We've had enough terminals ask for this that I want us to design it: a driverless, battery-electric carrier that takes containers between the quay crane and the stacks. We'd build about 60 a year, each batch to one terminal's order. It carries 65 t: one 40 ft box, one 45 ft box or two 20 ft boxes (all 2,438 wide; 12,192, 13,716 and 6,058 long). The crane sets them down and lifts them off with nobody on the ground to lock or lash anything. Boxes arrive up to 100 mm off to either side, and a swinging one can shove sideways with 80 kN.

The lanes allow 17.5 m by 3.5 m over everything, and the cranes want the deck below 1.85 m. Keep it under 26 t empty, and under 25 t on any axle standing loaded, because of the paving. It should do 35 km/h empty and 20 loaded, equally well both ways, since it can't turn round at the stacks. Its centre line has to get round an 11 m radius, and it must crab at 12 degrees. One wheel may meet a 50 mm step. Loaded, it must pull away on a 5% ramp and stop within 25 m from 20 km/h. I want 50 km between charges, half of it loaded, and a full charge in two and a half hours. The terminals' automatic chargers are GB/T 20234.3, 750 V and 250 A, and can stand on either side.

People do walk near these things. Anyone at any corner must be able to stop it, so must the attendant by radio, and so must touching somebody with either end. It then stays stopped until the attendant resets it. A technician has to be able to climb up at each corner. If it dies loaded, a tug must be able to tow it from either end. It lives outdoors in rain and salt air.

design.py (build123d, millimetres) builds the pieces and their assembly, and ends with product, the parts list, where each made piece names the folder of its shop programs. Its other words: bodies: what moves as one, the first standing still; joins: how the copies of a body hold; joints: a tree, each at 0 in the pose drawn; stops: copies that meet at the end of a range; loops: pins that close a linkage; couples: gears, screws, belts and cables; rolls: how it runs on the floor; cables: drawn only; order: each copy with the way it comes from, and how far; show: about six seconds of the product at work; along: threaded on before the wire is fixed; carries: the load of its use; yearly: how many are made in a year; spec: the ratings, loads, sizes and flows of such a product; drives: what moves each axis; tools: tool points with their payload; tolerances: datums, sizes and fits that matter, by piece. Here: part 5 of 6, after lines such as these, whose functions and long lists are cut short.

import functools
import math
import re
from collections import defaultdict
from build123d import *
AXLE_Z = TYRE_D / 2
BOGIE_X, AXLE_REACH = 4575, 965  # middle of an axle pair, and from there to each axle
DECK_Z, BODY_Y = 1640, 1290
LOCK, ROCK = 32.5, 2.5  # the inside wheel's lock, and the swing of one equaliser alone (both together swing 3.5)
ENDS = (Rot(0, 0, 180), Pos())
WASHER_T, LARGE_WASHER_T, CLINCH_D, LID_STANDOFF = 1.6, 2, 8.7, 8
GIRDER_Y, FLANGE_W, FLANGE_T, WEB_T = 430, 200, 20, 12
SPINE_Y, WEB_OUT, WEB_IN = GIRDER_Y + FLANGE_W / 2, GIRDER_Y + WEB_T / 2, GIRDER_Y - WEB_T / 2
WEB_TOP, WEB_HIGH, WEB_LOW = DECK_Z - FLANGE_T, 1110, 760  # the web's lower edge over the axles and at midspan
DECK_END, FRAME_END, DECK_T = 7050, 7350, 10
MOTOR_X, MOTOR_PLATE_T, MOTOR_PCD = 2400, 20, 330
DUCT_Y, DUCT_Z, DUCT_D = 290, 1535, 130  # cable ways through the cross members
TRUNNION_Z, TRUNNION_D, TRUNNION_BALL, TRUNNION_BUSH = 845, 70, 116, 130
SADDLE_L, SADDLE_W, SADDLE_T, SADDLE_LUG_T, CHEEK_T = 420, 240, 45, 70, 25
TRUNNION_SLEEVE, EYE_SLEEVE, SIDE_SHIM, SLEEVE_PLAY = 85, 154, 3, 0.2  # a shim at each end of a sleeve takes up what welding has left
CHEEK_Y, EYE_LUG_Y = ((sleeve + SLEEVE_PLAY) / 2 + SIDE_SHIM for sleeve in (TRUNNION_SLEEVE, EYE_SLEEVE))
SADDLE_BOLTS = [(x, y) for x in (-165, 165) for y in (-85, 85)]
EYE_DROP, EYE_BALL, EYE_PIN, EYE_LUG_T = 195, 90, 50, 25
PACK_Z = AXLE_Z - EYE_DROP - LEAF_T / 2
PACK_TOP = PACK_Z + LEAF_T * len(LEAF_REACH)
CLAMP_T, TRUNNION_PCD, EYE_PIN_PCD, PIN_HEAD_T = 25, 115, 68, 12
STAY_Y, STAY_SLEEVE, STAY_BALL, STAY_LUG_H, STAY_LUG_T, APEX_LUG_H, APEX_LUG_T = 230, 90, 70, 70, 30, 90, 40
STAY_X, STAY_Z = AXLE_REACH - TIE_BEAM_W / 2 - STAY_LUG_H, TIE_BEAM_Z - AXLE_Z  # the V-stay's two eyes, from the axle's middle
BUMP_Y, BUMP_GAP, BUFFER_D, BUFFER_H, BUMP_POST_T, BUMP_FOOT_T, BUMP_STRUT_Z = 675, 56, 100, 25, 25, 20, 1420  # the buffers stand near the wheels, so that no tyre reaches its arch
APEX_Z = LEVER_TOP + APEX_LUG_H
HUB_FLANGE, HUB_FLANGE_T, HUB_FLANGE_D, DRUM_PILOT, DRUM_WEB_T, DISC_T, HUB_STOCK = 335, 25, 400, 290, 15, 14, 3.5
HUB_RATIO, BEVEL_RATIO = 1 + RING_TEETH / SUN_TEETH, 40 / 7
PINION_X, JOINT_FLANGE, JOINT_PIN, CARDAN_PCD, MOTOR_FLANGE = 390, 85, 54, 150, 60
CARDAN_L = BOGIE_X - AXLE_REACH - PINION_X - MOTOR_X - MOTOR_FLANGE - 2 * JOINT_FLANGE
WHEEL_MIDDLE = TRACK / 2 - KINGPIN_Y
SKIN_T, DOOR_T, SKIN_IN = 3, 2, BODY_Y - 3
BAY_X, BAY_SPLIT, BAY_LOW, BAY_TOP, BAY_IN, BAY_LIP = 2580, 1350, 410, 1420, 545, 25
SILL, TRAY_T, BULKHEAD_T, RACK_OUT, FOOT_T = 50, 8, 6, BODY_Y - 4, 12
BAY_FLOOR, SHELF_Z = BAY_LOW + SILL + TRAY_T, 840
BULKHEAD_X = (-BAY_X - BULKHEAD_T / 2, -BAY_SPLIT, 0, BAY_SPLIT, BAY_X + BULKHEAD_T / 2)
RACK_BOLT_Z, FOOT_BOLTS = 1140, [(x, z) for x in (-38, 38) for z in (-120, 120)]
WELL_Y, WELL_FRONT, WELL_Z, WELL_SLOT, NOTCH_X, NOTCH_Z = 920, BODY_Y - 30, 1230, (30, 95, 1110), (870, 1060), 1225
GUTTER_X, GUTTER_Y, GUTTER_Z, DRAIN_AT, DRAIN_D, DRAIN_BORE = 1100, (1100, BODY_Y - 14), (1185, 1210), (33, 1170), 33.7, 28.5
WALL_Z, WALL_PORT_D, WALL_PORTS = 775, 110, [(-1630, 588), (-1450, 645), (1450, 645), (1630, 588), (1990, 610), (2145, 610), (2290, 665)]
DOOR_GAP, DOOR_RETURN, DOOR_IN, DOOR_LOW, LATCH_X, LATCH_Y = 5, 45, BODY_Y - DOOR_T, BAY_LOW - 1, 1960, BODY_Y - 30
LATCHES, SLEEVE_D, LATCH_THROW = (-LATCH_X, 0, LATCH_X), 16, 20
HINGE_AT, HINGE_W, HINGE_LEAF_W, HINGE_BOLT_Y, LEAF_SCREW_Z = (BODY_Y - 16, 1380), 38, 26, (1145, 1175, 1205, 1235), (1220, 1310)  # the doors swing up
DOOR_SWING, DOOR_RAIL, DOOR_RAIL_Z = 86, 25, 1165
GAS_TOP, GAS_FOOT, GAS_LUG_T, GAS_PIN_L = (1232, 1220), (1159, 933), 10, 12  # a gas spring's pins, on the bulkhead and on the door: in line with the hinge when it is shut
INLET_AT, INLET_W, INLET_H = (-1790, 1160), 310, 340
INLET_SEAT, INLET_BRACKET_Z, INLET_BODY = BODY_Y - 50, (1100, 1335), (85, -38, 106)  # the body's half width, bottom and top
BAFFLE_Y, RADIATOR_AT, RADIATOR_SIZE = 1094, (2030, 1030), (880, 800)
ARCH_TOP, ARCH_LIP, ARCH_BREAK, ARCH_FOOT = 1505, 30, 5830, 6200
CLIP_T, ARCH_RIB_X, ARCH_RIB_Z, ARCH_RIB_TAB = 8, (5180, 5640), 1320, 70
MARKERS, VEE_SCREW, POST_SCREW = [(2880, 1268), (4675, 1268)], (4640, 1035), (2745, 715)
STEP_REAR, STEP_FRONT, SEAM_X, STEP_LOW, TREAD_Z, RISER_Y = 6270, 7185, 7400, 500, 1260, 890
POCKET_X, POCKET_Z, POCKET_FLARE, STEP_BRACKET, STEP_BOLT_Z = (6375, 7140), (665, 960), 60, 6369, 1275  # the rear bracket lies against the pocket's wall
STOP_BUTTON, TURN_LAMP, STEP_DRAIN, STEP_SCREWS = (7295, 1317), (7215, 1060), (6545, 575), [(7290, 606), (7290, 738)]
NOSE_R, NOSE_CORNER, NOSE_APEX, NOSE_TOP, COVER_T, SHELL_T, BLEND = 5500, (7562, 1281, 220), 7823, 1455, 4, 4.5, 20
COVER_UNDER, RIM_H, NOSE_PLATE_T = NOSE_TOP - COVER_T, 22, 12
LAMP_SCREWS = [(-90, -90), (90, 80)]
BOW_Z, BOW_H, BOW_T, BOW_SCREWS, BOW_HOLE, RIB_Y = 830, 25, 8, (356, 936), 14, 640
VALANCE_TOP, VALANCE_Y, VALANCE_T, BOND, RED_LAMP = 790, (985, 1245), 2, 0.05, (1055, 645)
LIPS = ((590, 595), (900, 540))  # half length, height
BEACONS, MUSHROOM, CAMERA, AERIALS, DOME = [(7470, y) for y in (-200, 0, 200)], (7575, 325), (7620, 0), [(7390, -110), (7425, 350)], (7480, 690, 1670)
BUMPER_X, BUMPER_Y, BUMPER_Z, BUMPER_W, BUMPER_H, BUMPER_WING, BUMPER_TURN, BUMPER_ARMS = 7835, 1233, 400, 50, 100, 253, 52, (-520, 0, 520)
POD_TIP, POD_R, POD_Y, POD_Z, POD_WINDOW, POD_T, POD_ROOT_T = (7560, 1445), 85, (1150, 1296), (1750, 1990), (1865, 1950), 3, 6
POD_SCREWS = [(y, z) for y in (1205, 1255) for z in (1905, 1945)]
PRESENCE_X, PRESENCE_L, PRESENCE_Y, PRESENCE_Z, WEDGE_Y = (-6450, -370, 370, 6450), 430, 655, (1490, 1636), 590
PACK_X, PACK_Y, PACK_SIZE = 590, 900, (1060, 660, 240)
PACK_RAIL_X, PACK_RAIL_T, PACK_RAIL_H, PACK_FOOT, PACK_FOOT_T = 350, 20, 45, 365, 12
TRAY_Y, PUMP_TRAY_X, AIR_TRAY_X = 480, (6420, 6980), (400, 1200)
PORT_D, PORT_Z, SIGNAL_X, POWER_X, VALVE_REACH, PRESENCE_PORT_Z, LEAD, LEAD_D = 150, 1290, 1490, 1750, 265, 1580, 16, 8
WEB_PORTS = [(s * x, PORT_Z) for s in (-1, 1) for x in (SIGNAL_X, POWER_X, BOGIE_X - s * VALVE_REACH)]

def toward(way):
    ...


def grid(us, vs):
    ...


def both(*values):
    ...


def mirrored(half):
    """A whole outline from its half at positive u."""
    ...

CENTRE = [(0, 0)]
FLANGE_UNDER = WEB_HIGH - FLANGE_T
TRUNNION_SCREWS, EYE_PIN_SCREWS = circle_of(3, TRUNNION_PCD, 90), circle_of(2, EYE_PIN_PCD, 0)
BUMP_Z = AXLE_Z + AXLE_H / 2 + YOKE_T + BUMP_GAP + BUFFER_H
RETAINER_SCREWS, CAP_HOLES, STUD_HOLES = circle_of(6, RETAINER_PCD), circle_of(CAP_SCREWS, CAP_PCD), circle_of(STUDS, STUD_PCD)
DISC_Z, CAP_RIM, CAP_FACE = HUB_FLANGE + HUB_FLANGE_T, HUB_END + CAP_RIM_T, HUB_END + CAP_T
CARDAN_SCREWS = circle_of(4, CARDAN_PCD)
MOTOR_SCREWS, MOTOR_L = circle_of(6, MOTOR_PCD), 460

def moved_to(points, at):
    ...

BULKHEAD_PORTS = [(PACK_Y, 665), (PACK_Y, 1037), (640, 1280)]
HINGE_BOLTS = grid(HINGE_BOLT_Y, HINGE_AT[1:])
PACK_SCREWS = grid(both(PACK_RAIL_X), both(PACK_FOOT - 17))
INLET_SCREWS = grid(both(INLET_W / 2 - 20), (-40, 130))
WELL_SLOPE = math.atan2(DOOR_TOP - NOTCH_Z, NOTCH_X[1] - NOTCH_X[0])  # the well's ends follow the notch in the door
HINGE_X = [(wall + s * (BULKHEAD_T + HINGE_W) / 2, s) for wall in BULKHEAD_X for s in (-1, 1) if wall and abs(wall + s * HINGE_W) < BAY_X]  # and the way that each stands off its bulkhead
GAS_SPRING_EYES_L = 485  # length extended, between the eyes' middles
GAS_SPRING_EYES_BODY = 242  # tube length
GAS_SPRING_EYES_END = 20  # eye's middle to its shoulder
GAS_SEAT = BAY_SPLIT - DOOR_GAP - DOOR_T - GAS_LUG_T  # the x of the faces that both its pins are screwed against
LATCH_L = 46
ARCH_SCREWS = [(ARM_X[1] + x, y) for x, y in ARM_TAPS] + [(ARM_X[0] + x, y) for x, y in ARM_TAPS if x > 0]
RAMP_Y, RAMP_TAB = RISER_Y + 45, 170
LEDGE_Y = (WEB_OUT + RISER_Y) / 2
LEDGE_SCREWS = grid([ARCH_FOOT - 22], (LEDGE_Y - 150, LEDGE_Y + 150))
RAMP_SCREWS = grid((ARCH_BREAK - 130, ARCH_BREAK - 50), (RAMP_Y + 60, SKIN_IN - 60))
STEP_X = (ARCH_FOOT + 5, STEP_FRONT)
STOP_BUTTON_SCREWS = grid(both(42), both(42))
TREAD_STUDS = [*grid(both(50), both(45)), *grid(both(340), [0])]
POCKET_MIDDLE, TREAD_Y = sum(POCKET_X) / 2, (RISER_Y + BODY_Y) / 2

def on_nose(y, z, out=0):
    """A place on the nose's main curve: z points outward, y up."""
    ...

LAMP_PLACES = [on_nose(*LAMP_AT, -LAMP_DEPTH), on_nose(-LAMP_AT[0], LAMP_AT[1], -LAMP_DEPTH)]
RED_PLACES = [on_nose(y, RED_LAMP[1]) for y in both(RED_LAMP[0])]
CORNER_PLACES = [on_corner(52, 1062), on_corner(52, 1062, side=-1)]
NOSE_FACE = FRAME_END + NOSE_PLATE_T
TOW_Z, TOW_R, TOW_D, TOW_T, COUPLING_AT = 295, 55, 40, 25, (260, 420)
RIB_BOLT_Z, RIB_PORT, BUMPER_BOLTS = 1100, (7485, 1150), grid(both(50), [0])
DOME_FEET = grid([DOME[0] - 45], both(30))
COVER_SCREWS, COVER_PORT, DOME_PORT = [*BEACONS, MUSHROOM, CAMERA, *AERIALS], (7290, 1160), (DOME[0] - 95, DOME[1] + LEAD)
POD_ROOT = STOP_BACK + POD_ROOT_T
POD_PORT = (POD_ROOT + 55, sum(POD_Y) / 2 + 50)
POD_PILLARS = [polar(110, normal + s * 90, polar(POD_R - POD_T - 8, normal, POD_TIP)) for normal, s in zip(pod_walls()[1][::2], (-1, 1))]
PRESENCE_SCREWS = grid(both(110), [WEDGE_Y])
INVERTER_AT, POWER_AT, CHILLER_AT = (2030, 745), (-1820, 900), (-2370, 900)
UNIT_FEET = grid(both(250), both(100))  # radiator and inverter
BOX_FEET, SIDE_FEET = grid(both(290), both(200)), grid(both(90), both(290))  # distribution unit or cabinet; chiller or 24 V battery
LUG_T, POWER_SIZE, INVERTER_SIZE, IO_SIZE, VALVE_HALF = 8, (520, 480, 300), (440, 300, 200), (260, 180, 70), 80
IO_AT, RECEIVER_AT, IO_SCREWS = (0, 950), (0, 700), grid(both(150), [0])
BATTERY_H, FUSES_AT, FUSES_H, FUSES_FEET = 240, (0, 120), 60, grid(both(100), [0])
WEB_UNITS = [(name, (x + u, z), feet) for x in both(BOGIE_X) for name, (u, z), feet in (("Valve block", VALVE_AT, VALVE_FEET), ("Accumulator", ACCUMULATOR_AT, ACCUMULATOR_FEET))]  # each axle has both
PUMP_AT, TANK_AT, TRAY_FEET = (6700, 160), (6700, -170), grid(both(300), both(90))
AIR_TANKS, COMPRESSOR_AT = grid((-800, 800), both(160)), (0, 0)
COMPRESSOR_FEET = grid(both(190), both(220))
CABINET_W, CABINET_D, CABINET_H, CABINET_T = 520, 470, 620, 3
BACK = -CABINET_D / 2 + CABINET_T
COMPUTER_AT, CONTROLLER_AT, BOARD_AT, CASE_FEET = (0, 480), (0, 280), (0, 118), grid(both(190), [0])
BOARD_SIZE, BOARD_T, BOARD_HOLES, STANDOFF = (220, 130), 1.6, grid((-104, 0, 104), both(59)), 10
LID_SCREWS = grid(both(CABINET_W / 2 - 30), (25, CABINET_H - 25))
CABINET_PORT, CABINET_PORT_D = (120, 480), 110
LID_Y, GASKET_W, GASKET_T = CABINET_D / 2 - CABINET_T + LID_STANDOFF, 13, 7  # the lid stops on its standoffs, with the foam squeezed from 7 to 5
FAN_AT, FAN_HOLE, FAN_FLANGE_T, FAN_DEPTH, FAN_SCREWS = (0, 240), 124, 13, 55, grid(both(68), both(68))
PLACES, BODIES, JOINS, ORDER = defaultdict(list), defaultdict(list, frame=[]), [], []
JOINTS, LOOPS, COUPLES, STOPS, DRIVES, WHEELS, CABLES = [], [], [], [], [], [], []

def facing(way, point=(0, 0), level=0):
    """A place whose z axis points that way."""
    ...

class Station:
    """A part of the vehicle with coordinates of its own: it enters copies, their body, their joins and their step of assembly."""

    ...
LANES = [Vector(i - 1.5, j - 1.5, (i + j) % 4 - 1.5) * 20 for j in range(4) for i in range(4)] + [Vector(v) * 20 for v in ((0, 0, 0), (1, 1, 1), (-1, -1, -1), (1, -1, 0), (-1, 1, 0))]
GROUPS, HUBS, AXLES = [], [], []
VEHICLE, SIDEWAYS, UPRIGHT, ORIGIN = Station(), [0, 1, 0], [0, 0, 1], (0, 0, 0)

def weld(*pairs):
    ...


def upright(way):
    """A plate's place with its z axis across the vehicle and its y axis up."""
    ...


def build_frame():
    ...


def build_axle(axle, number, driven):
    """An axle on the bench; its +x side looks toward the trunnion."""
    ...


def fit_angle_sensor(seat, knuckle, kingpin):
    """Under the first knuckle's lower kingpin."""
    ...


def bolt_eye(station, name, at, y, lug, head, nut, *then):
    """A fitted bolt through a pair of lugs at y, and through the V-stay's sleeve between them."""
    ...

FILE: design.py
def build_bogie(end, outer, inner):
    """Two axles on two leaf packs. When one wheel rises, its axle rolls about the V-stay's apex and the packs rock on their trunnions."""
    pair, bogie = f"{min(outer, inner)}{max(outer, inner)}", end.aside(Pos(BOGIE_X, 0, 0))
    site = end.at(Pos(BOGIE_X, 0, 0))
    axles = {1: (inner, Pos(-AXLE_REACH, 0, AXLE_Z)), -1: (outer, Pos(AXLE_REACH, 0, AXLE_Z) * Rot(0, 0, 180))}
    beams = {side: f"equaliser {pair}{'A' if site.point(0, side, 0)[1] < 0 else 'B'}" for side in (1, -1)}
    packs, yokes = {}, {}
    for side in (1, -1):
        pack = packs[side] = bogie.aside(Rot(0, 0, 90 - 90 * side) * Pos(0, GIRDER_Y, 0), beams[side])
        base = pack.put("Saddle base", Pos(0, 0, PACK_TOP))
        lug = pack.put("Saddle lug", Pos(0, 0, TRUNNION_Z) * upright("-Y"), weld=base)
        bush = pack.copy("Trunnion bush", Pos(0, 0, TRUNNION_Z))
        pack.step([bush, pack.copy("Trunnion ball", Pos(0, 0, TRUNNION_Z), "frame")], "+Y", 200)
        JOINS.append([bush, lug, "press"])
        pack.step([pack.copy("Leaf spring", Pos(0, 0, PACK_Z)), *(pack.copy("Spring ball", Pos(-s * AXLE_REACH, 0, AXLE_Z - EYE_DROP), f"axle {axles[s * side][0]}") for s in (1, -1))], "-Z", 300)
        pack.put("Spring clamp", Pos(0, 0, PACK_Z), "-Z")
        pack.screws("Spring bolt", "-Z", SADDLE_BOLTS, PACK_Z - CLAMP_T, lift=330)
        pack.joint(beams[side], "frame", beams[side], (0, 0, TRUNNION_Z), SIDEWAYS, "ball", range={"turn": [-ROCK, ROCK]}, holds_by="load")  # bumps and hollows in the road rock it
    for side, (number, place) in axles.items():
        axle, link = bogie.aside(place, f"axle {number}"), f"stay {number}"
        axle.joint(link, "frame", link, (STAY_X, 0, STAY_Z), SIDEWAYS)
        axle.joint(axle.body, link, axle.body, (0, 0, APEX_Z), "+X", "ball")
        for s in (1, -1):
            axle.loop(beams[s * side], axle.body, (0, s * GIRDER_Y, -EYE_DROP), "+Y", type="ball")
        yokes[side], tag = build_axle(axle, number, side == 1)
        bogie.bring(axle, "axle", "+Z", 700)
        if side == 1:
            driven = tag
            for pack in packs.values():
                bogie.bring(pack, "leaf pack", "-Z", 600)
        seat, slope = bogie.at(place, axle.body), math.degrees(math.atan2(APEX_Z - STAY_Z, STAY_X))
        seat.step([seat.copy("Stay", Pos(0, 0, APEX_Z) * Rot(0, slope, 0), link), seat.copy("Stay ball", Pos(0, 0, APEX_Z)),
                   *(seat.copy("Stay ball", Pos(STAY_X, y, STAY_Z), "frame") for y in both(STAY_Y))], "+Z", 200)
        bolt_eye(seat, "Apex bolt", (0, APEX_Z), 0, APEX_LUG_T, "+Y", "-Y")
        for turn, away in ((Pos(), "-X"), (Rot(0, 0, 180), "+X")):  # the pins come in from the side away from the tie rod
            eye = seat.at(turn * Pos(0, GIRDER_Y, -EYE_DROP) * upright("+Y"))
            eye.put("Spring shim", [Pos(0, 0, z) for z in (-EYE_LUG_Y, EYE_LUG_Y - SIDE_SHIM)], "-Y", 200)
            pin = eye.at(Pos(0, 0, EYE_LUG_Y + EYE_LUG_T))
            pin.put("Spring pin", way=[("+Z", 2 * (EYE_LUG_Y + EYE_LUG_T) + 2), (away, 400)])
            pin.screws("Bolt M8x30", "+Z", EYE_PIN_SCREWS, PIN_HEAD_T)
        fit_angle_sensor(seat, f"knuckle {tag[1]}", axle.pins[1, -1])
    buffers = {(side, s): site.put("Bump stop", Pos(s * AXLE_REACH, side * BUMP_Y, BUMP_Z), "-Z", 100) for side in (1, -1) for s in (1, -1)}
    end.bring(bogie, "bogie", "-Z", 1200)
    for side, (number, place) in axles.items():
        hanger = site.at(Rot(0, 0, 90 - 90 * side) * Pos(0, GIRDER_Y, TRUNNION_Z) * upright("+Y"))
        hanger.put("Trunnion shim", [Pos(0, 0, z) for z in (-CHEEK_Y, CHEEK_Y - SIDE_SHIM)], "+X", 400)
        pin = hanger.at(Pos(0, 0, CHEEK_Y + CHEEK_T))
        pin.put("Trunnion pin")
        pin.screws("Bolt M12x30", "+Z", TRUNNION_SCREWS, PIN_HEAD_T)
        for y, ways in ((STAY_Y, ("-Y", "+Y")), (-STAY_Y, ("+Y", "-Y"))):
            bolt_eye(site.at(place), "Stay bolt", (STAY_X, STAY_Z), y, STAY_LUG_T, *ways, ("-X", 150), ("-Z", 1100))
        for s in (1, -1):
            rising = -ROCK if site.point(s, 0, 0)[0] > site.point(0, 0, 0)[0] else ROCK
            STOPS.append({"joint": f"{beams[side]}.turn", "at": rising, "between": [yokes[-s][-s * side], buffers[side, s]]})
    build_drive_line(end, inner, driven)


def build_drive_line(end, number, tag):
    motor, rotor = end.at(Pos(MOTOR_X, 0, AXLE_Z)), f"motor {number}"
    parts = [motor.copy("Motor stator"), motor.copy("Motor rotor", body=rotor)]
    motor.step(parts, [("-X", 100), ("-Z", 700)], 0)
    motor.put("Bolt M16x40", [facing("+X", p, MOTOR_PLATE_T) for p in MOTOR_SCREWS], "+X", 200)
    motor.joint(rotor, "frame", rotor, ORIGIN, "+X")
    near = motor.at(facing("+X", level=MOTOR_FLANGE + JOINT_FLANGE))
    far = near.at(Pos(0, 0, CARDAN_L) * Rot(180, 0, 0))
    first, shaft, slip, second = (f"cardan {part} {number}" for part in ("cross", "tube", "slip", "spider"))
    motor.step([near.copy("Cardan flange", body=rotor), near.copy("Cardan cross", body=first), near.copy("Cardan tube", body=shaft),
                far.copy("Cardan slip", body=slip), far.copy("Cardan cross", body=second), far.copy("Cardan flange", body=f"pinion {number}")], "-Z", 500)
    for joint, body in ((near, rotor), (far, f"pinion {number}")):
        joint.screws("Bolt M12x30", "+Z", CARDAN_SCREWS, 12 - JOINT_FLANGE, body)
    near.joint(first, rotor, first, ORIGIN, "+Y")
    near.joint(shaft, first, shaft, ORIGIN, "+X")
    near.joint(slip, shaft, slip, (0, 0, CARDAN_L - 200), "+Z", "slide")
    far.joint(second, slip, second, ORIGIN, "+X")
    for y in both(JOINT_PIN):
        far.loop(second, f"pinion {number}", (0, y, 0), "+Y")
    share = HUB_RATIO * BEVEL_RATIO * 0.92 / 2  # the differential gives each of the axle's two wheels half; one is listed for both
    DRIVES.append({"joint": f"wheel {tag[1]}", "by": parts, "rated": round(700 * share, -1), "peak": round(1200 * share, -1), "speed": 825, "brake": True})


def fit_wheels():
    for place, body in HUBS:
        wheel = Station(place, body)
        tyre = wheel.copy("Tyre", Pos(0, 0, WHEEL_MIDDLE))
        wheel.step([wheel.copy("Rim"), tyre], "+Z", 600)
        wheel.screws("Wheel nut", "+Z", STUD_HOLES, DISC_Z + DISC_T)
        WHEELS.append([body, tyre])


def bolt_down(station, name, at, feet, level):
    station.put(name, Pos(*at, level), travel=500)
    station.screws("Bolt M8x16", "+Z", moved_to(feet, at), level + LUG_T)


def slide_in(bay, name, at, feet, *ways):
    """A unit in a side bay; ways lead its two inner screws out from behind it."""
    bay.put(name, Pos(*at, BAY_FLOOR), "+Y", 900)
    inner = [p for p in moved_to(feet, at) if p[1] < at[1]]
    for point, way in zip(inner, ways):
        bay.screws("Bolt M8x16", "+Z", [point], BAY_FLOOR + LUG_T, lift=40, then=way)
    bay.screws("Bolt M8x16", "+Z", [p for p in moved_to(feet, at) if p not in inner], BAY_FLOOR + LUG_T, then=[("+Y", 600)])


def weld_sensor_boxes(side, top):
    for x in PRESENCE_X:
        site = side.at(Pos(x, 0, 0))
        box = site.aside()
        hood = box.put("Sensor hood")
        for s, way in ((1, "+X"), (-1, "-X")):
            box.put("Sensor cheek", Pos(s * (PRESENCE_L / 2 + 3), 0, 0), way, weld=hood)
        site.bring(box, "sensor box", "+Y")
        weld((hood, top))


def fit_frame_units():
    for site in [VEHICLE.at(turn * Pos(x, 0, 0)) for turn in ENDS for x in PRESENCE_X]:
        site.put("Presence switch", Pos(0, WEDGE_Y, PRESENCE_Z[1] - 4), "-Z", 250)
        site.screws("Button screw M6x16", "+Z", PRESENCE_SCREWS, PRESENCE_Z[1])
    level = WEB_LOW - FLANGE_T
    air = VEHICLE.aside()
    air.put("Air tray", Pos(0, 0, level))
    for at in AIR_TANKS:
        bolt_down(air, "Air tank", at, TRAY_FEET, level)
    bolt_down(air, "Compressor", COMPRESSOR_AT, COMPRESSOR_FEET, level)
    VEHICLE.bring(air, "air supply", "-Z", 600)
    VEHICLE.screws("Washer bolt M12x30", "-Z", grid(both(*AIR_TRAY_X), both(TRAY_Y)), level - 8)
    for turn in ENDS:
        end = VEHICLE.at(turn)
        pumps = end.aside()
        pumps.put("Pump tray", Pos(0, 0, FLANGE_UNDER))
        bolt_down(pumps, "Pump set", PUMP_AT, TRAY_FEET, FLANGE_UNDER)
        bolt_down(pumps, "Oil tank", TANK_AT, TRAY_FEET, FLANGE_UNDER)
        end.bring(pumps, "oil supply", "-Z", 600)
        end.screws("Washer bolt M12x30", "-Z", grid(PUMP_TRAY_X, both(TRAY_Y)), FLANGE_UNDER - 8)
        for name, at, feet in WEB_UNITS:
            unit = end.at(Pos(at[0], WEB_OUT, at[1]) * upright("+Y"))
            unit.put(name, travel=1100)
            unit.screws("Bolt M12x25", "+Z", feet, 12, lift=1100)


def clinch(station, sheet, way, points, level):
    station.screws("Clinch nut", way, points, level, lift=20, press=sheet)


def fit_cabinet(bay):
    site = bay.at(Pos(*POWER_AT, BAY_FLOOR))
    box = site.aside()
    wrap = box.put("Cabinet wrap")
    clinch(box, wrap, "-Y", [*moved_to(CASE_FEET, COMPUTER_AT), *moved_to(CASE_FEET, CONTROLLER_AT)], -CABINET_D / 2)
    box.put("Clinch standoff", [facing("+Y", p, CABINET_D / 2 - CABINET_T) for p in LID_SCREWS], "-Y", 20, press=wrap)
    for turn, way in ((Pos(), "+X"), (Rot(0, 0, 180), "-X")):
        wall = box.put("Cabinet side", turn, way, weld=wrap)
        box.at(turn).screws("Cabinet grommet", "+X", grid(both(CABINET_PORT[0]), CABINET_PORT[1:]), CABINET_W / 2 + CABINET_T, press=wall)
    for name, at in (("Driving computer", COMPUTER_AT), ("Vehicle controller", CONTROLLER_AT)):
        unit = box.at(Pos(at[0], BACK, at[1]) * upright("+Y"))
        unit.put(name, way=[("+Z", 200), ("-Y", 30), ("+Z", 400)])
        unit.screws("Button screw M6x16", "+Z", CASE_FEET, 6)
    board = box.at(Pos(BOARD_AT[0], BACK, BOARD_AT[1]) * upright("+Y"))
    board.put("Board spacer", [Pos(*p, 0) for p in BOARD_HOLES], travel=550)
    board.put("Stop board", Pos(0, 0, STANDOFF), [("+Z", 200), ("+Y", 30), ("+Z", 400)])
    board.screws("Screw M3x16", "+Z", BOARD_HOLES, STANDOFF + BOARD_T)
    for name, turn in (("Cabinet fan", Pos()), ("Cabinet filter", Rot(0, 0, 180))):
        vent = box.at(turn * facing("+X", FAN_AT, CABINET_W / 2 + CABINET_T))
        vent.put(name, travel=100)
        vent.screws("Screw M3x16", "+Z", FAN_SCREWS, FAN_FLANGE_T)
    cover = box.aside()
    cover.put("Lid gasket", way="-Y", glue=cover.put("Cabinet lid"))
    box.bring(cover, "cabinet lid", "+Y")
    box.screws("Button screw M6x12", "+Y", LID_SCREWS, LID_Y + 2)
    site.bring(box, "cabinet", "+Y", 800)
    site.screws("Bolt M8x12", "+Z", BOX_FEET, CABINET_T)


DOORS = ("Inlet door", "Centre door", "Cooler door")

def fit_bay(side, near):
    rack = side.aside()
    floor = rack.put("Bay floor")
    sills = rack.put("Sill", [Pos(0, y, 0) for y in (BAY_IN + SILL / 2, LATCH_Y)], "-Z", weld=floor)
    rack.put("Sill sleeve", [Pos(x, LATCH_Y, BAY_LOW) for x in LATCHES], "-Z", weld=sills[1])
    walls = []
    for x, name in zip(BULKHEAD_X, ("End", "Inner", "Middle", "Inner", "End")):
        walls.append(rack.put(f"{name} bulkhead", Pos(x, 0, 0), weld=floor))
        rack.put("Bracket foot", Pos(x, WEB_OUT, RACK_BOLT_Z), "-Y", weld=walls[-1])
    for s, pair in ((-1, walls[1:3]), (1, walls[2:4])):
        shelf = rack.put("Pack shelf", Pos(0, PACK_Y, 0) * Rot(0, 0, 90 - 90 * s), "+Y", 800, weld=pair)
        for level, base in ((BAY_FLOOR, floor), (SHELF_Z, shelf)):
            rack.put("Pack rail", [Pos(s * PACK_X + x, PACK_Y, level) for x in both(PACK_RAIL_X)], "+Y", 900, weld=base)
    pipe = rack.put("Drain pipe", Pos(*DRAIN_AT, BAY_LOW), travel=1100, weld=[floor, shelf])
    back = rack.put("Bay wall", way="-Y", weld=[floor, *walls])
    for s, way, wall in ((-1, "+X", walls[1]), (1, "-X", walls[3])):
        rack.put("Gas spring boss", facing(way, GAS_TOP, s * (BAY_SPLIT - BULKHEAD_T / 2)), way, 50, weld=wall)
    rack.put("Inlet bracket", way="+Y", weld=walls[:2])
    baffle = rack.put("Cooler baffle", way="+Y", weld=[floor, *walls[3:]])
    rack.put("Arch clip", Pos(0, 0, POST_SCREW[1]), "+X", weld=walls[-1])
    rack.put("Arch clip", Pos(0, 0, POST_SCREW[1]) * Rot(0, 180, 0), "-X", weld=walls[0])
    lid = rack.aside()
    top = lid.put("Bay top")
    slope = Pos(NOTCH_X[0], 0, WELL_Z) * Rot(0, -math.degrees(WELL_SLOPE), 0)
    slopes = lid.put("Well end", [Pos(0, (WELL_Y + WELL_FRONT) / 2, 0) * turn * slope for turn in ENDS], "-Z", weld=top)
    pan = lid.put("Well pan", way="-Z", weld=[top, *slopes])
    gutter = lid.put("Well gutter", way="-Z", weld=pan)
    lid.put("Gutter end", [Pos(x, 0, 0) for x in both(GUTTER_X + SKIN_T / 2)], "-Z", weld=gutter)
    rack.bring(lid, "bay lid", "+Z")
    weld(*((top, wall) for wall in (*walls, baffle)), (gutter, walls[2]), (gutter, pipe))
    rack.put("Gutter seal", way="+Y", glue=gutter)
    rack.screws("Cabinet grommet", "+Y", WALL_PORTS, BAY_IN, lift=20, press=back)
    side.bring(rack, "rack", "+Y", 1200)
    bolts = [p for x in BULKHEAD_X for p in moved_to(FOOT_BOLTS, (x, RACK_BOLT_Z))]
    beside_pipe = [p for p in bolts if 0 < p[0] < PACK_X]
    for points, ways in (([p for p in bolts if -BAY_X < p[0] < -BAY_SPLIT], [("-Z", 200)]), (beside_pipe, [("-Z", 100), ("+X", 100)]),
                         ([p for p in bolts if abs(p[0]) < BAY_SPLIT and p not in beside_pipe], [("-Z", 100)])):  # they come in under the inlet's bracket and under the well
        side.screws("Washer bolt M12x30", "+Y", points, WEB_OUT + FOOT_T, lift=300, then=[*ways, ("+Y", 700)])
    side.screws("Washer bolt M12x30", "+Y", [p for p in bolts if not -BAY_X < p[0] < BAY_SPLIT], WEB_OUT + FOOT_T, lift=1000)
    for level in (BAY_FLOOR + PACK_RAIL_H, SHELF_Z + PACK_RAIL_H):
        for s in (1, -1):
            side.put("Battery pack", Pos(s * PACK_X, PACK_Y, level) * Rot(0, 0, 90 - 90 * s), "+Y", 900)
            side.screws("Bolt M12x30", "+Z", [p for p in moved_to(PACK_SCREWS, (s * PACK_X, PACK_Y)) if p[1] > PACK_Y], level + PACK_FOOT_T, then=[("+Y", 200)])
    slide_in(side, "Inverter", INVERTER_AT, UNIT_FEET, *[[("+Z", 200), ("+Y", 800)]] * 2)
    slide_in(side, "Radiator", RADIATOR_AT, UNIT_FEET, *([(way, 100), ("-Z", 400)] for way in ("-X", "+X")))  # through the exhausts
    if near:
        fit_cabinet(side)
    else:
        slide_in(side, "Distribution unit", POWER_AT, BOX_FEET, *[[("+Y", 800)]] * 2)
    slide_in(side, "Backup battery" if near else "Chiller", CHILLER_AT, SIDE_FEET, *([("+X", far), ("+Y", 800)] for far in (300, 120)))
    if near:
        fuses = side.at(Pos(*moved_to([FUSES_AT], CHILLER_AT)[0], BAY_FLOOR + BATTERY_H))
        fuses.put("Fuse box", way="+Y", travel=500)
        fuses.screws("Button screw M6x16", "+Z", FUSES_FEET, 6, then=[("+Y", 500)])
    tag, pairs = "A" if near else "B", {}
    for x, _ in HINGE_X:  # the hinges go on first, with the bay open
        pairs[x] = [side.copy("Door hinge", Pos(x, 0, 0)), side.copy("Hinge leaf", Pos(x, 0, 0), f"{DOORS[(x > -BAY_SPLIT) + (x > BAY_SPLIT)].lower()} {tag}")]
        side.step(pairs[x], [("-Z", 10), ("+Y", 300)], 0)
    for x, s in HINGE_X:
        side.screws("Bolt M8x45", "+X" if s > 0 else "-X", HINGE_BOLTS[s > 0::2], x + s * HINGE_W / 2, then=[("+Y", 300)])
    for s in (1, -1):
        hang_gas_spring(side, s, tag)
    for k in (1, 0, 2):  # the centre door first: its gas springs' lower screws come in through the bulkheads' ports
        hang_door(side, DOORS[k], tag, LATCHES[k], dict(list(pairs.items())[2 * k:2 * k + 2]), top, floor)
    inlet = side.at(Pos(INLET_AT[0], INLET_SEAT, INLET_AT[1]) * upright("+Y"))
    inlet.step([inlet.copy("Charging inlet"), inlet.copy("Inlet flap")], "+Z", 200)
    inlet.screws("Button screw M6x16", "+Z", INLET_SCREWS, 8, lift=100)


def hang_gas_spring(side, s, tag):
    """On the inner bulkhead at one end (1 or -1) of the centre door, with its rod down."""
    barrel, rod = (f"gas spring {part} {tag}{(3 + s) // 2}" for part in ("tube", "rod"))
    inward, x, length = "-X" if s > 0 else "+X", s * (GAS_SEAT - GAS_PIN_L / 2), math.dist(GAS_TOP, GAS_FOOT)
    spring = side.at(Location(Plane((x, *GAS_TOP), x_dir=Vector(0, *GAS_FOOT) - Vector(0, *GAS_TOP), z_dir=(1, 0, 0))))
    side.step([spring.copy("Gas spring eyes tube", body=barrel), spring.copy("Gas spring eyes rod", Pos(length - GAS_SPRING_EYES_L, 0, 0), rod)], [(inward, 40), ("+Y", 300)], 0)
    side.screws("Shoulder screw", inward, [GAS_TOP], s * GAS_SEAT, lift=40, then=[("+Y", 200)])
    side.joint(barrel, "frame", barrel, (x, *GAS_TOP), "+X")
    spring.joint(rod, barrel, rod, (GAS_SPRING_EYES_END + GAS_SPRING_EYES_BODY, 0, 0), "+X", "slide")
    side.loop(rod, f"centre door {tag}", (x, *GAS_FOOT), "+X")


def hang_door(side, name, tag, latch_x, hinges, lip, floor):
    """The door is screwed to its hinges' leaves."""
    body, latch = f"{name.lower()} {tag}", f"{name.lower()} latch {tag}"
    panel = side.aside(body=body)
    skin = panel.put(name)
    if name == "Centre door":
        panel.put("Door rail", way="-Y", weld=skin)
        panel.put("Gas spring lug", [Pos(x, 0, 0) for x in both(GAS_SEAT + GAS_LUG_T / 2)], "-Y", weld=skin)
    site = panel.at(facing("-Z", (latch_x, LATCH_Y), DOOR_LOW - DOOR_T))
    housing, pin = site.copy("Latch housing"), site.copy("Latch pin", body=latch)
    site.step([housing, pin], "+Z", 60)
    weld((housing, skin))
    side.bring(panel, "door", [("-Z", LATCH_THROW), ("+Y", 400)])
    side.screws("Door screw M6x12", "+Y", grid(hinges, LEAF_SCREW_Z), BODY_Y, body)
    if name == "Centre door":
        (y, z), (port_y, port_z) = GAS_FOOT, BULKHEAD_PORTS[1]
        for s, inward, outward in ((1, "-X", "+X"), (-1, "+X", "-X")):
            side.screws("Shoulder screw", inward, [GAS_FOOT], s * GAS_SEAT, body, 40, [("-Y", y - port_y), ("+Z", port_z - z), (outward, 150), ("-Z", 800)])
    site.joint(latch, body, latch, (0, 0, LATCH_L / 2), "+Z", "slide", range=[0, LATCH_THROW], holds_by=[housing, pin])
    side.joint(body, "frame", body, (min(hinges), *HINGE_AT), "+X", range=[0, DOOR_SWING], after={latch: LATCH_THROW}, holds_by=hinges[max(hinges)])
    STOPS.extend([{"joint": body, "at": 0, "between": [skin, floor]}, {"joint": body, "at": DOOR_SWING, "between": [skin, lip]},
                  *({"joint": latch, "at": at, "between": [pin, housing]} for at in (0, LATCH_THROW))])


def fit_lamp(station, name, place, grip):
    """A lamp or sensor that one screw draws against a wall from behind."""
    site = station.at(place)
    site.put(name, travel=60)
    site.screws("Screw M8x12", "-Z", CENTRE, -grip)


def fit_on_shell(station, name, place, points, grip):
    """The same on the plastic shell, with a washer under each screw."""
    site = station.at(place)
    site.put(name)
    site.screws("Washer", "-Z", points, -grip, lift=20)
    site.screws("Screw M8x16", "-Z", points, -grip - WASHER_T)


def screw_over_washers(station, name, way, points, level):
    """M8 screws in wide holes."""
    station.screws("Large washer", way, points, level, lift=20)
    station.screws(name, way, points, level + sum(toward(way)) * LARGE_WASHER_T)


def fit_corner(end, s):
    """Wheel arches and steps on one side (1 or -1) of an end."""
    out, inward = ("+Y", "-Y") if s > 0 else ("-Y", "+Y")
    flat = lambda middle: Pos(0, (s - 1) * middle, 0)  # a piece that is the same all along y
    turn = lambda x: Pos(x, 0, 0) * Rot(0, 0, 90 - 90 * s)  # a piece that is the same on both sides of its x = 0
    flip = lambda z: Pos(0, 0, z) * Rot(90 - 90 * s, 0, 0)  # likewise of its z = 0
    outside = lambda at: facing(out, at, s * BODY_Y)
    skin = flat(BODY_Y - SKIN_T / 2)

    arch = end.aside()
    top = arch.put("Arch top" if s > 0 else "Left arch top")
    panel = arch.put("Arch side", skin, out, weld=top)
    for name in ("Post return", "Vee return"):
        arch.put(name, Pos(0, s * (SKIN_IN - 15), 0), "-Z", 700, weld=panel)
    arch.put("Arch stay", turn(VEE_SCREW[0]), inward, 700, weld=top)
    for x in ARCH_RIB_X:
        arch.put("Bracket foot", turn(x) * Pos(0, WEB_OUT, ARCH_RIB_Z), inward, weld=arch.put("Arch rib", turn(x), "-Z", weld=[top, panel]))
    arch.screws("Screw M8x12", out, [VEE_SCREW], s * BODY_Y)
    spots = [(x, s * y) for x, y in RAMP_SCREWS]
    clinch(arch, arch.put("Arch ramp", Pos(0, s * (RAMP_Y + SKIN_IN) / 2, 0), "-Z"), "-Z", spots, ARCH_TOP - 2 * SKIN_T)
    arch.screws("Button screw M6x12", "+Z", spots, ARCH_TOP)
    for at in MARKERS:
        fit_lamp(arch, "Marker lamp", outside(at), SKIN_T)
    spots = [(x, s * y) for x, y in ARCH_SCREWS]
    arch.put("Arch spacer", [Pos(*p, BAY_TOP) for p in spots])
    end.bring(arch, "arch", out, 1200)
    screw_over_washers(end, "Bolt M8x45", "-Z", spots, BAY_TOP - SKIN_T)
    end.screws("Washer bolt M12x30", out, [p for x in ARCH_RIB_X for p in moved_to(FOOT_BOLTS, (x, ARCH_RIB_Z))], s * (WEB_OUT + FOOT_T), lift=1000)
    screw_over_washers(end, "Screw M8x16", out, [POST_SCREW], s * BODY_Y)

    steps = end.aside()
    upper, lower = (sum(STEP_X) / 2, s * TREAD_Y), (POCKET_MIDDLE, s * (TREAD_Y - 25))
    panel = steps.put("Step side", skin)
    clinch(steps, panel, inward, moved_to(STOP_BUTTON_SCREWS, STOP_BUTTON), s * SKIN_IN)
    pocket = steps.put("Step pocket", turn(POCKET_MIDDLE), inward, weld=panel)
    clinch(steps, pocket, "-Z", moved_to(TREAD_STUDS, lower), POCKET_Z[0] - SKIN_T)
    roof = steps.put("Pocket roof", turn(POCKET_MIDDLE), weld=[pocket, panel])
    walls = [steps.put("Pocket wall", flip(sum(POCKET_Z) / 2) * place, way, weld=[pocket, roof, panel])
             for place, way in ((Pos(), "-X"), (Pos(2 * POCKET_MIDDLE, 0, 0) * Rot(0, 180, 0), "+X"))]
    top = steps.put("Step top", turn(sum(STEP_X) / 2), weld=panel)
    clinch(steps, top, "-Z", moved_to(TREAD_STUDS, upper), TREAD_Z - SKIN_T)
    for name, x, way, others in (("Step rear bracket", STEP_BRACKET, "-X", [top, walls[0]]), ("Step front bracket", STEP_FRONT + BULKHEAD_T / 2, inward, [top, panel])):
        bracket = steps.put(name, turn(x), way, 900, weld=others)
        steps.put("Bracket foot", turn(x) * Pos(0, WEB_OUT, STEP_BOLT_Z), inward, weld=bracket)
        if way == "-X":
            steps.put("Splash plate", flip((1165 + STEP_LOW) / 2), "-X", weld=[bracket, panel])
    steps.put("Pocket tie", Pos(0, s * (RISER_Y + 70), 0), "-Z", weld=[walls[1], bracket])  # to the front bracket
    steps.put("Arch ledge", Pos(0, s * LEDGE_Y, 0), "-X", weld=top)
    for name, at, z in (("Upper tread", upper, TREAD_Z), ("Lower tread", lower, POCKET_Z[0])):
        steps.put(name, Pos(*at, z), [("+Z", 10), (out, 500)])
        steps.screws("Button screw M6x12", "+Z", moved_to(TREAD_STUDS, at), z + 3)
    fit_lamp(steps, "Turn lamp", outside(TURN_LAMP), SKIN_T)
    button = steps.at(outside(STOP_BUTTON))
    button.step([button.copy("Stop bezel"), button.copy("Stop mushroom")], "+Z", 100)
    button.screws("Button screw M6x16", "+Z", STOP_BUTTON_SCREWS, 6)
    end.bring(steps, "steps", out, 1200)
    end.screws("Washer bolt M12x30", out, [p for x in (STEP_BRACKET, STEP_FRONT + BULKHEAD_T / 2) for p in moved_to(FOOT_BOLTS, (x, STEP_BOLT_Z))], s * (WEB_OUT + FOOT_T), lift=150, then=[("-Z", 1000)])
    screw_over_washers(end, "Screw M8x16", out, STEP_SCREWS, s * BODY_Y)
    screw_over_washers(end, "Screw M8x16", "+Z", [(x, s * y) for x, y in LEDGE_SCREWS], BAY_TOP)


def weld_nose_plate(end, webs):
    plate = end.put("Nose plate", way="+X", weld=webs)
    for y, flange in zip(both(GIRDER_Y), BOTTOMS if end.point(0, 1, 0)[1] > 0 else BOTTOMS[::-1]):
        end.put("Nose stay", Pos(0, y, 0), "-Z", 700, weld=[plate, flange])
    end.put("Step clip", [Pos(0, 0, (STEP_SCREWS[0][1] + STEP_SCREWS[1][1]) / 2) * Rot(a, 0, 0) for a in (0, 180)], "-X", weld=plate)


def fit_nose(end):
    for name, at in (("Io unit", IO_AT), ("Stop receiver", RECEIVER_AT)):
        unit = end.at(facing("+X", at, NOSE_FACE))
        unit.put(name)
        unit.screws("Bolt M8x16", "+Z", IO_SCREWS, LUG_T)
    end.screws("Air coupling", "+X", [COUPLING_AT], NOSE_FACE, lift=30)
    bumper = end.aside(Pos(0, 0, BUMPER_Z))
    bar = bumper.put("Bumper bar", Pos(BUMPER_X, 0, 0))
    for flip in (Pos(), Rot(180, 0, 0)):
        corner = bumper.at(flip * Pos(BUMPER_X, BUMPER_Y, 0) * Rot(0, 0, BUMPER_TURN))
        corner.put("Bumper cap", way="+Y", weld=corner.put("Bumper wing", way="+Y", weld=bar))
    for y in BUMPER_ARMS:
        bumper.put("Bumper foot", Pos(0, y, 0), "-X", weld=bumper.put("Bumper arm", Pos(0, y, 0), "-X", weld=bar))
    bumper.put("Safety edge", way="+X", glue=bar)

    top = end.aside()
    cover = top.put("Nose cover")
    clinch(top, cover, "-Z", moved_to(DOME_FEET, (0, DOME[1])), COVER_UNDER)
    top.put("Nose rim", way="-Z", weld=cover)
    top.put("Nose bow", Pos(0, 0, COVER_UNDER - BOW_H / 2), "-Z", weld=cover)
    ribs = top.put("Nose rib", [Pos(0, y, 0) for y in both(RIB_Y)], "-X", 500, weld=cover)
    top.put("Nose bow", Pos(0, 0, BOW_Z), "+X", weld=ribs)
    for y, rib in zip(both(RIB_Y), ribs):
        top.put("Bracket foot", Pos(NOSE_FACE, y, RIB_BOLT_Z) * Rot(0, 0, -90), "-X", weld=rib)
    for name, at in zip(("Red beacon", "Amber beacon", "Green beacon", "Mushroom antenna", "Front camera", "Whip aerial", "Whip aerial"), COVER_SCREWS):
        fit_lamp(top, name, Pos(*at, NOSE_TOP), COVER_T)
    top.screws("Cover grommet", "+Z", grid(COVER_PORT[:1], both(COVER_PORT[1])), NOSE_TOP, press=cover)
    top.screws("Lead grommet", "+Z", [DOME_PORT], NOSE_TOP, press=cover)
    top.put("Dome bracket", Pos(0, DOME[1], 0))
    top.screws("Screw M6x12", "+Z", moved_to(DOME_FEET, (0, DOME[1])), NOSE_TOP + 4)
    fit_lamp(top, "Nose lidar", facing("+X", DOME[1:], DOME[0]), 4)
    end.bring(top, "nose frame", "+X", 700)
    end.screws("Washer bolt M12x30", "+X", [p for y in both(RIB_Y) for p in moved_to(FOOT_BOLTS, (y, RIB_BOLT_Z))], NOSE_FACE + FOOT_T)

    face = end.aside()
    shell = face.put("Nose shell")
    apron = face.aside()
    valance = apron.put("Valance")
    for name, (_, z) in zip(("Upper lip", "Lower lip"), LIPS):
        apron.put(name, Pos(0, 0, z), "+X", glue=valance)
    face.bring(apron, "valance", "+X")
    JOINS.append([valance, shell, "glue"])  # solvent cement
    face.put("Display panel", way="+X", glue=shell)
    face.put("Display", way="+X", glue=shell)
    for name, place, s in zip(("Headlamp", "Left headlamp"), LAMP_PLACES, (1, -1)):
        fit_on_shell(face, name, place, [(s * u, v) for u, v in LAMP_SCREWS], SHELL_T + BOND)
    for place in RED_PLACES:
        fit_on_shell(face, "Tail lamp", place * Pos(0, 0, BOND + VALANCE_T), CENTRE, 2 * BOND + VALANCE_T + SHELL_T)
    for place in CORNER_PLACES:
        fit_on_shell(face, "Corner camera", place * Pos(0, 0, BOND), CENTRE, 3.5 * BOND + SHELL_T)
    end.bring(face, "nose", [("-Z", RIM_H + 1), ("+X", 600)])
    for y in both(*BOW_SCREWS):
        site = end.at(on_nose(y, BOW_Z))
        site.put("Large washer", travel=20)
        site.screws("Button screw M8x16", "+Z", CENTRE, LARGE_WASHER_T)
    end.bring(bumper, "bumper", "+X", 700)
    end.screws("Washer bolt M12x30", "+X", [p for y in BUMPER_ARMS for p in moved_to(BUMPER_BOLTS, (y, BUMPER_Z))], NOSE_FACE + 10)


def fit_pod(end, s):
    """The corner lidar and the dome camera stand back to back on the pod's shelf and floor; the lid carries the third sensor."""
    flip = lambda z: Pos(0, 0, z) * Rot(90 - 90 * s, 0, 0)
    tip = (POD_TIP[0], s * POD_TIP[1])
    pod = end.aside()
    root = pod.put("Pod root" if s > 0 else "Left pod root")
    wall = pod.put("Pod wall" if s > 0 else "Left pod wall", way="+X", weld=root)
    pod.put("Pod shelf", Pos(*tip, POD_WINDOW[0]), weld=wall)
    pod.put("Pod pillar", [Pos(x, s * y, POD_Z[0] + 4) for x, y in POD_PILLARS], weld=wall)
    end.bring(pod, "pod", "+X")
    end.screws("Screw M6x12", "+X", [(s * y, z) for y, z in POD_SCREWS], POD_ROOT)
    end.put("Corner lidar", Pos(*tip, POD_WINDOW[0]))
    end.screws("Screw M8x12", "-Z", [tip], POD_WINDOW[0] - 4, lift=200)
    for name, level, way, sensor in (("Pod floor", POD_Z[0], "-Z", "Dome camera"), ("Pod lid", POD_Z[1], "+Z", "Roof lidar" if s > 0 else "Satellite antenna")):
        cover = end.aside()
        cover.put(name, flip(level - 2 * toward(way).Z))
        site = cover.at(facing(way, tip, level))
        site.step([site.copy(part) for part in ([sensor, "Roof lidar dome"] if sensor == "Roof lidar" else [sensor])], "+Z", 100)
        site.screws("Screw M8x12", "-Z", CENTRE, -4)
        if way == "-Z":
            cover.screws("Pod plug", way, [(POD_PORT[0], s * POD_PORT[1])], level)
        end.bring(cover, "pod cover", way, 100)
        end.screws("Button screw M6x16", way, [(x, s * y) for x, y in POD_PILLARS], level)


WEBS, TOPS, BOTTOMS = build_frame()
for turn, top in zip(ENDS, TOPS):
    weld_sensor_boxes(VEHICLE.at(turn), top)
    weld_nose_plate(VEHICLE.at(turn), WEBS)
for turn, web in zip(ENDS, WEBS):
    VEHICLE.at(turn).screws("Port grommet", "+Y", WEB_PORTS, WEB_OUT, press=web)  # every grommet is held by a lip behind its wall
fit_frame_units()
for turn, outer, inner in zip(ENDS, (1, 4), (2, 3)):
    build_bogie(VEHICLE.at(turn), outer, inner)
for turn, near in zip(ENDS, (True, False)):
    fit_bay(VEHICLE.at(turn), near)
for turn in ENDS:
    for side in (1, -1):
        fit_corner(VEHICLE.at(turn), side)
    fit_nose(VEHICLE.at(turn))
    for side in (1, -1):
        fit_pod(VEHICLE.at(turn), side)
fit_wheels()

# ---------------------------------------------------------------- cables and hoses (but for the pods' leads)
# Each is clamped every 400 and ends in a keyed plug or a hose fitting; these aren't drawn
ORANGE, SHEATH, EARTH, AIR, COOLANT, OIL = "#f07818 plastic", "black rubber", "#8fb82a plastic", "#2a5db0 plastic", "#3a3f47 rubber", "#17181b rubber"
NEAR, FAR = (VEHICLE.at(turn) for turn in ENDS)  # the near bay holds the control cabinet, the far one the distribution unit
RUN_Y, RUN_Z = BULKHEAD_PORTS[2]
POWER_TOP, POWER_FACE, POWER_BACK = BAY_FLOOR + POWER_SIZE[2], POWER_AT[0] + POWER_SIZE[0] / 2, POWER_AT[1] - POWER_SIZE[1] / 2
INVERTER_TOP, BATTERY_TOP, PACK_END, VALVE_Y = BAY_FLOOR + INVERTER_SIZE[2], BAY_FLOOR + BATTERY_H, PACK_X + PACK_SIZE[0] / 2, WEB_OUT + 61
IO_TOP, IO_FACE, CABINET_BACK, CABINET_Z = IO_AT[1] + IO_SIZE[1] / 2, NOSE_FACE + IO_SIZE[2], POWER_AT[1] + BACK, BAY_FLOOR + CABINET_PORT[1]


def lay(d, finish, *runs):
    """A cable with bends of 3.5 diameters at its corners; where it passes from one body to another, it hangs from a "clip" on the frame in a loop past a "slack" corner."""
    corners = [corner for run in runs for corner in run]
    ways = [(b - a).normalized() for (_, a), (_, b) in zip(corners, corners[1:])]
    through = [(*corners[0], ways[0])]
    for (body, at), back, on in zip(corners[1:], ways, ways[1:]):
        lead = 3.5 * d * math.tan(math.radians(back.get_angle(on)) / 2)
        through += [("frame", at, on)] if body == "clip" else [(body, at - back * lead, back), (body, at + on * lead, on)] * (body != "slack" and lead > 0.5)
    through.append((*corners[-1], ways[-1]))
    CABLES.append({"d": d, "finish": finish, "through": [[body, [round(v, 1) for v in at], [round(v, 4) + 0 for v in way]] for body, at, way in through]})


def stand_on(station, top, corners):
    """A run that rises from a unit's top to its first corner."""
    body, at = corners[0]
    return [(body, Vector(at.X, at.Y, station.point(0, 0, top)[2])), *corners]


def down_to(station, top, corners):
    return stand_on(station, top, corners[::-1])[::-1]


def chain_packs(d, finish, y, z, post, turn, feed):
    """One line through the eight packs in series, from and to a unit in the far bay; feed gives the run from a corner to that unit.
    Both packs of a stack face the same way, so its jumper crosses from one post to the other; the two stacks of a bay face apart, so the link between them doesn't."""
    x, low, high = PACK_END + post, BAY_FLOOR + PACK_RAIL_H + z, SHELF_Z + PACK_RAIL_H + z
    lane, middle = round(y / 20), (low + high) / 2
    jumper = [(x, y, low), (turn, y, low), (turn, y, middle - 75), (turn, -y, middle + 75), (turn, -y, high), (x, -y, high)]
    for bay in (NEAR, FAR):
        for s in (1, -1):
            lay(d, finish, bay.run(*((s * u, PACK_Y + v, w) for u, v, w in jumper)))
        half = [(x, PACK_Y + y, high), (BAY_SPLIT - 85, PACK_Y + y, high), (BAY_SPLIT - 85, PACK_Y + y, RUN_Z + 20 * lane - 150), (BAY_SPLIT - 85, RUN_Y, RUN_Z + 20 * lane - 60)]
        lay(d, finish, bay.run(*mirrored(half)))
    lay(d, finish, FAR.run((x, PACK_Y - y, low), (turn, PACK_Y - y, low), (turn, y - PACK_Y, low), (x, y - PACK_Y, low)))
    lay(d, finish, FAR.run((-x, PACK_Y - y, low), *feed(PACK_Y - y, low)))
    lay(d, finish, FAR.run((-x, y - PACK_Y, low), (-turn, y - PACK_Y, low), (-turn, PACK_Y - y - 85, low), *feed(PACK_Y - y - 85, low)))


def from_power(lane, x, *points):
    """From the distribution unit's top up to the level of the ports."""
    return stand_on(FAR, POWER_TOP, FAR.run((x, RUN_Y + 120, PORT_Z), *points, lane=lane))


def across_bays(lane, x):
    """From the distribution unit along the far bay, and through both girders at x."""
    return from_power(lane, POWER_AT[0] + 180, (-BAY_SPLIT - 130, RUN_Y, RUN_Z), (x, RUN_Y, PORT_Z))


def wire_power():
    chain_packs(22, ORANGE, 40, 120, 35, BAY_SPLIT + 100, lambda y, z: [(POWER_FACE, y, z)])
    chain_packs(8, SHEATH, 12, 120, 0, BAY_SPLIT + 130, lambda y, z: [(POWER_FACE, y, z)])
    chain_packs(16, COOLANT, 68, 160, 0, BAY_SPLIT + 70, lambda y, z: [(-BAY_SPLIT - 185, y, z), (-BAY_SPLIT - 185, y, 1180), (CHILLER_AT[0], y, 1180), (CHILLER_AT[0], y, BAY_FLOOR + 620)])
    post_x, post_z, inlet_y = INVERTER_AT[0] - 250, BAY_FLOOR + 140, INLET_SEAT - 90
    for s in (1, -1):  # plus and minus
        y, x, z, under = INVERTER_AT[1] + 40 * s, WALL_PORTS[3][0] - 20 * s, post_z - 40, GIRDER_Y + 15 * s
        lay(22, ORANGE, FAR.run((-x, POWER_BACK, z), (-x, under, z), (x, under, z), (x, y, post_z), (post_x, y, post_z)))
        lay(22, ORANGE, FAR.run((-x, POWER_BACK, post_z), (-x, -y, post_z), (-post_x, -y, post_z)))
        x = INLET_AT[0] + 40 * s
        lay(22, ORANGE, down_to(FAR, POWER_TOP, FAR.run((x, inlet_y, INLET_AT[1]), (x, POWER_AT[1] + 50, INLET_AT[1]))))
        lay(22, ORANGE, across_bays(6 + 6 * s, POWER_X), NEAR.run((x, POWER_AT[1], PORT_Z), (x, POWER_AT[1] + 150, INLET_AT[1] + 60), (x, inlet_y, INLET_AT[1] + 60)))
        battery = CHILLER_AT[0] + 70 * s, CHILLER_AT[1] - 200
        lay(16, SHEATH, across_bays(9 + 6 * s, POWER_X), NEAR.run((-POWER_X, battery[1], PORT_Z), (*battery, PORT_Z), (*battery, BATTERY_TOP + 22)))
        lay(14, ORANGE if s > 0 else SHEATH, FAR.run((2 * POWER_AT[0] - POWER_FACE, POWER_AT[1] + 40 * s, 560), (CHILLER_AT[0] + 170, POWER_AT[1] + 40 * s, 560)))
    for d, finish, s, lane in ((12, EARTH, 1, 16), (10, SHEATH, -1, 17)):  # each inlet's earth, and its lead for CC1, CC2, S+, S-, A+, A-, the flap and the contacts' thermistors
        x, z = INLET_AT[0] + 20 * s, INLET_AT[1] + 90
        lay(d, finish, down_to(FAR, POWER_TOP, FAR.run((x, inlet_y, z), (x, POWER_AT[1], z))))
        lay(d, finish, across_bays(lane, POWER_X), NEAR.run((x, POWER_AT[1], PORT_Z), (x, POWER_AT[1] + 150, z), (x, inlet_y, z)))
        post, fuses = (CHILLER_AT[0] + 70 * s, CHILLER_AT[1] - 200), (CHILLER_AT[0] + 40 * s, CHILLER_AT[1] + FUSES_AT[1] - 55)
        lay(12, SHEATH, NEAR.run((post[0], post[1] + 11, BATTERY_TOP + 12), (post[0], post[1] + 90, BATTERY_TOP + 12), (fuses[0], fuses[1] - 70, BATTERY_TOP + 25), (*fuses, BATTERY_TOP + 25)))
    for lane, (end, s) in enumerate(((NEAR, -1), (FAR, 1))):
        feed = from_power(18 + lane, -POWER_X, (-POWER_X, DUCT_Y, PORT_Z), (-POWER_X, DUCT_Y, DUCT_Z), (s * (DECK_END - 36), DUCT_Y, DUCT_Z), (s * (DECK_END - 36), DUCT_Y, RUN_Z))
        lay(12, SHEATH, feed, into_nose(end, s * 110))  # the nose's own 24 V, from a fused outlet
        for k, (d, finish) in enumerate(((20, ORANGE), (18, SHEATH))):  # each steering pump has both supplies
            duct = from_power(4 * lane + 2 * k, -POWER_X, (-POWER_X, DUCT_Y, PORT_Z), (-POWER_X, DUCT_Y, DUCT_Z), (s * 6150, DUCT_Y, DUCT_Z))
            x, y = PUMP_AT[0] + 80 + 60 * k, PUMP_AT[1] + 25 - 50 * k
            lay(d, finish, duct, end.run((6400, y, 1540), (x, y, 1540), (x, y, FLANGE_UNDER + 300)))
        fan = end.run((1700, RUN_Y, RUN_Z - 40), (1700, RUN_Y + 200, 700), (1700, RADIATOR_AT[1] + 10, 700))
        lay(10, SHEATH, across_bays(5, POWER_X) + NEAR.run((-POWER_X, RUN_Y, RUN_Z - 40)) if end is NEAR else across_bays(10, POWER_X)[:-1], fan)
    lay(14, ORANGE, from_power(13, -POWER_X, (-POWER_X, 40, PORT_Z), (-1550, 40, 1200), (-20, 40, 1200)), FAR.run((-20, -100, 1120), (-20, -100, WEB_LOW - FLANGE_T + 260)))
    for s in (1, -1):  # the distribution unit's coolant runs under the loom, to and from its bay's cooling module
        x, y, z, fall = POWER_FACE - 70 + 30 * s, RUN_Y - 10 + 10 * s, RUN_Z - 70, RADIATOR_AT[0] - 405 + 15 * s
        rise = stand_on(FAR, POWER_TOP, FAR.run((x, POWER_BACK + 40 + 10 * s, z - 150), (-BAY_SPLIT - 80, y, z)))
        lay(16, COOLANT, rise, FAR.run((fall, y, z), (fall, y, 740), (fall, RADIATOR_AT[1] + 10, 740)))


def wire_drive(bay):
    x, (inner, outer) = INVERTER_AT[0], (INVERTER_AT[1] + s * INVERTER_SIZE[1] / 2 for s in (-1, 1))
    for k in range(3):  # phases
        lay(22, ORANGE, bay.run(*((x + 85 + 30 * k, y, z) for y, z in ((inner, 610), (280, 610), (280, AXLE_Z + 225), (110, AXLE_Z + 225)))))
    lay(8, SHEATH, bay.run((x - 70, inner, 610), (x - 70, 420, 610), (x - 170, 320, 610), (x - 170, 0, 610), (MOTOR_X - MOTOR_L - 35, 0, 610)))  # resolver and winding temperature
    lay(25, COOLANT, bay.run((x - 120, RADIATOR_AT[1] + 10, 610), (x - 120, outer, 610)))
    lay(25, COOLANT, bay.run((x - 25, inner, 610), (x - 25, 470, 610), (MOTOR_X - 340, 320, AXLE_Z), (MOTOR_X - 340, 230, AXLE_Z)))
    lay(25, COOLANT, bay.run((MOTOR_X - 110, 230, AXLE_Z), (MOTOR_X - 110, RADIATOR_AT[1] + 10, AXLE_Z)))


def terminal(unit, k):
    """A place on the front of a unit in the cabinet."""
    (_, z), depth = {"computer": (COMPUTER_AT, 110), "controller": (CONTROLLER_AT, 60), "board": (BOARD_AT, STANDOFF + BOARD_T)}[unit]
    return POWER_AT[0] + {"computer": 24 * k, "controller": 18 * k - 140, "board": 10 * k - 95}[unit], CABINET_BACK + depth, BAY_FLOOR + z


def from_cabinet(unit, lane, *points):
    x, y, z = terminal(unit, lane)
    port = Vector(-SIGNAL_X, POWER_AT[1] + CABINET_PORT[0], CABINET_Z) + LANES[lane]
    rise = [(x, port.Y, z), (x, port.Y, port.Z)] if unit != "computer" else [(x, y + 100, z), (x, port.Y, port.Z)]
    return NEAR.run((x, y, z), *rise, port) + NEAR.run((-SIGNAL_X, POWER_AT[1] + CABINET_PORT[0], PORT_Z), *points, lane=lane)


def along_duct(unit, lane, x):
    """The signal loom runs along the near girder."""
    return from_cabinet(unit, lane, (-SIGNAL_X, DUCT_Y, PORT_Z), (-SIGNAL_X, DUCT_Y, DUCT_Z), (-x, DUCT_Y, DUCT_Z))


def into_nose(end, y, x=NOSE_FACE + 40):
    """Under the end beam and through the nose plate's window, down to the I/O unit."""
    return end.run((DECK_END + 110, y, RUN_Z), (x, y, RUN_Z), (x, y, IO_TOP))


def into_receiver(end, y):
    """The same, on past the I/O unit to the stop receiver."""
    return into_nose(end, y, IO_FACE + 30)[:-1] + end.run((IO_FACE + 30, y, RECEIVER_AT[1] + 50), (IO_FACE, y, RECEIVER_AT[1] + 50))


def to_valve(end, s, lane, x):
    """From inside the girders out to a valve block; s is 1 for the block of the inner axle."""
    offset = LANES[lane]
    return end.run((x, s * VALVE_Y, PORT_Z), lane=lane) + end.run((BOGIE_X - s * VALVE_HALF, s * VALVE_Y + offset.Y, PORT_Z + offset.Z))
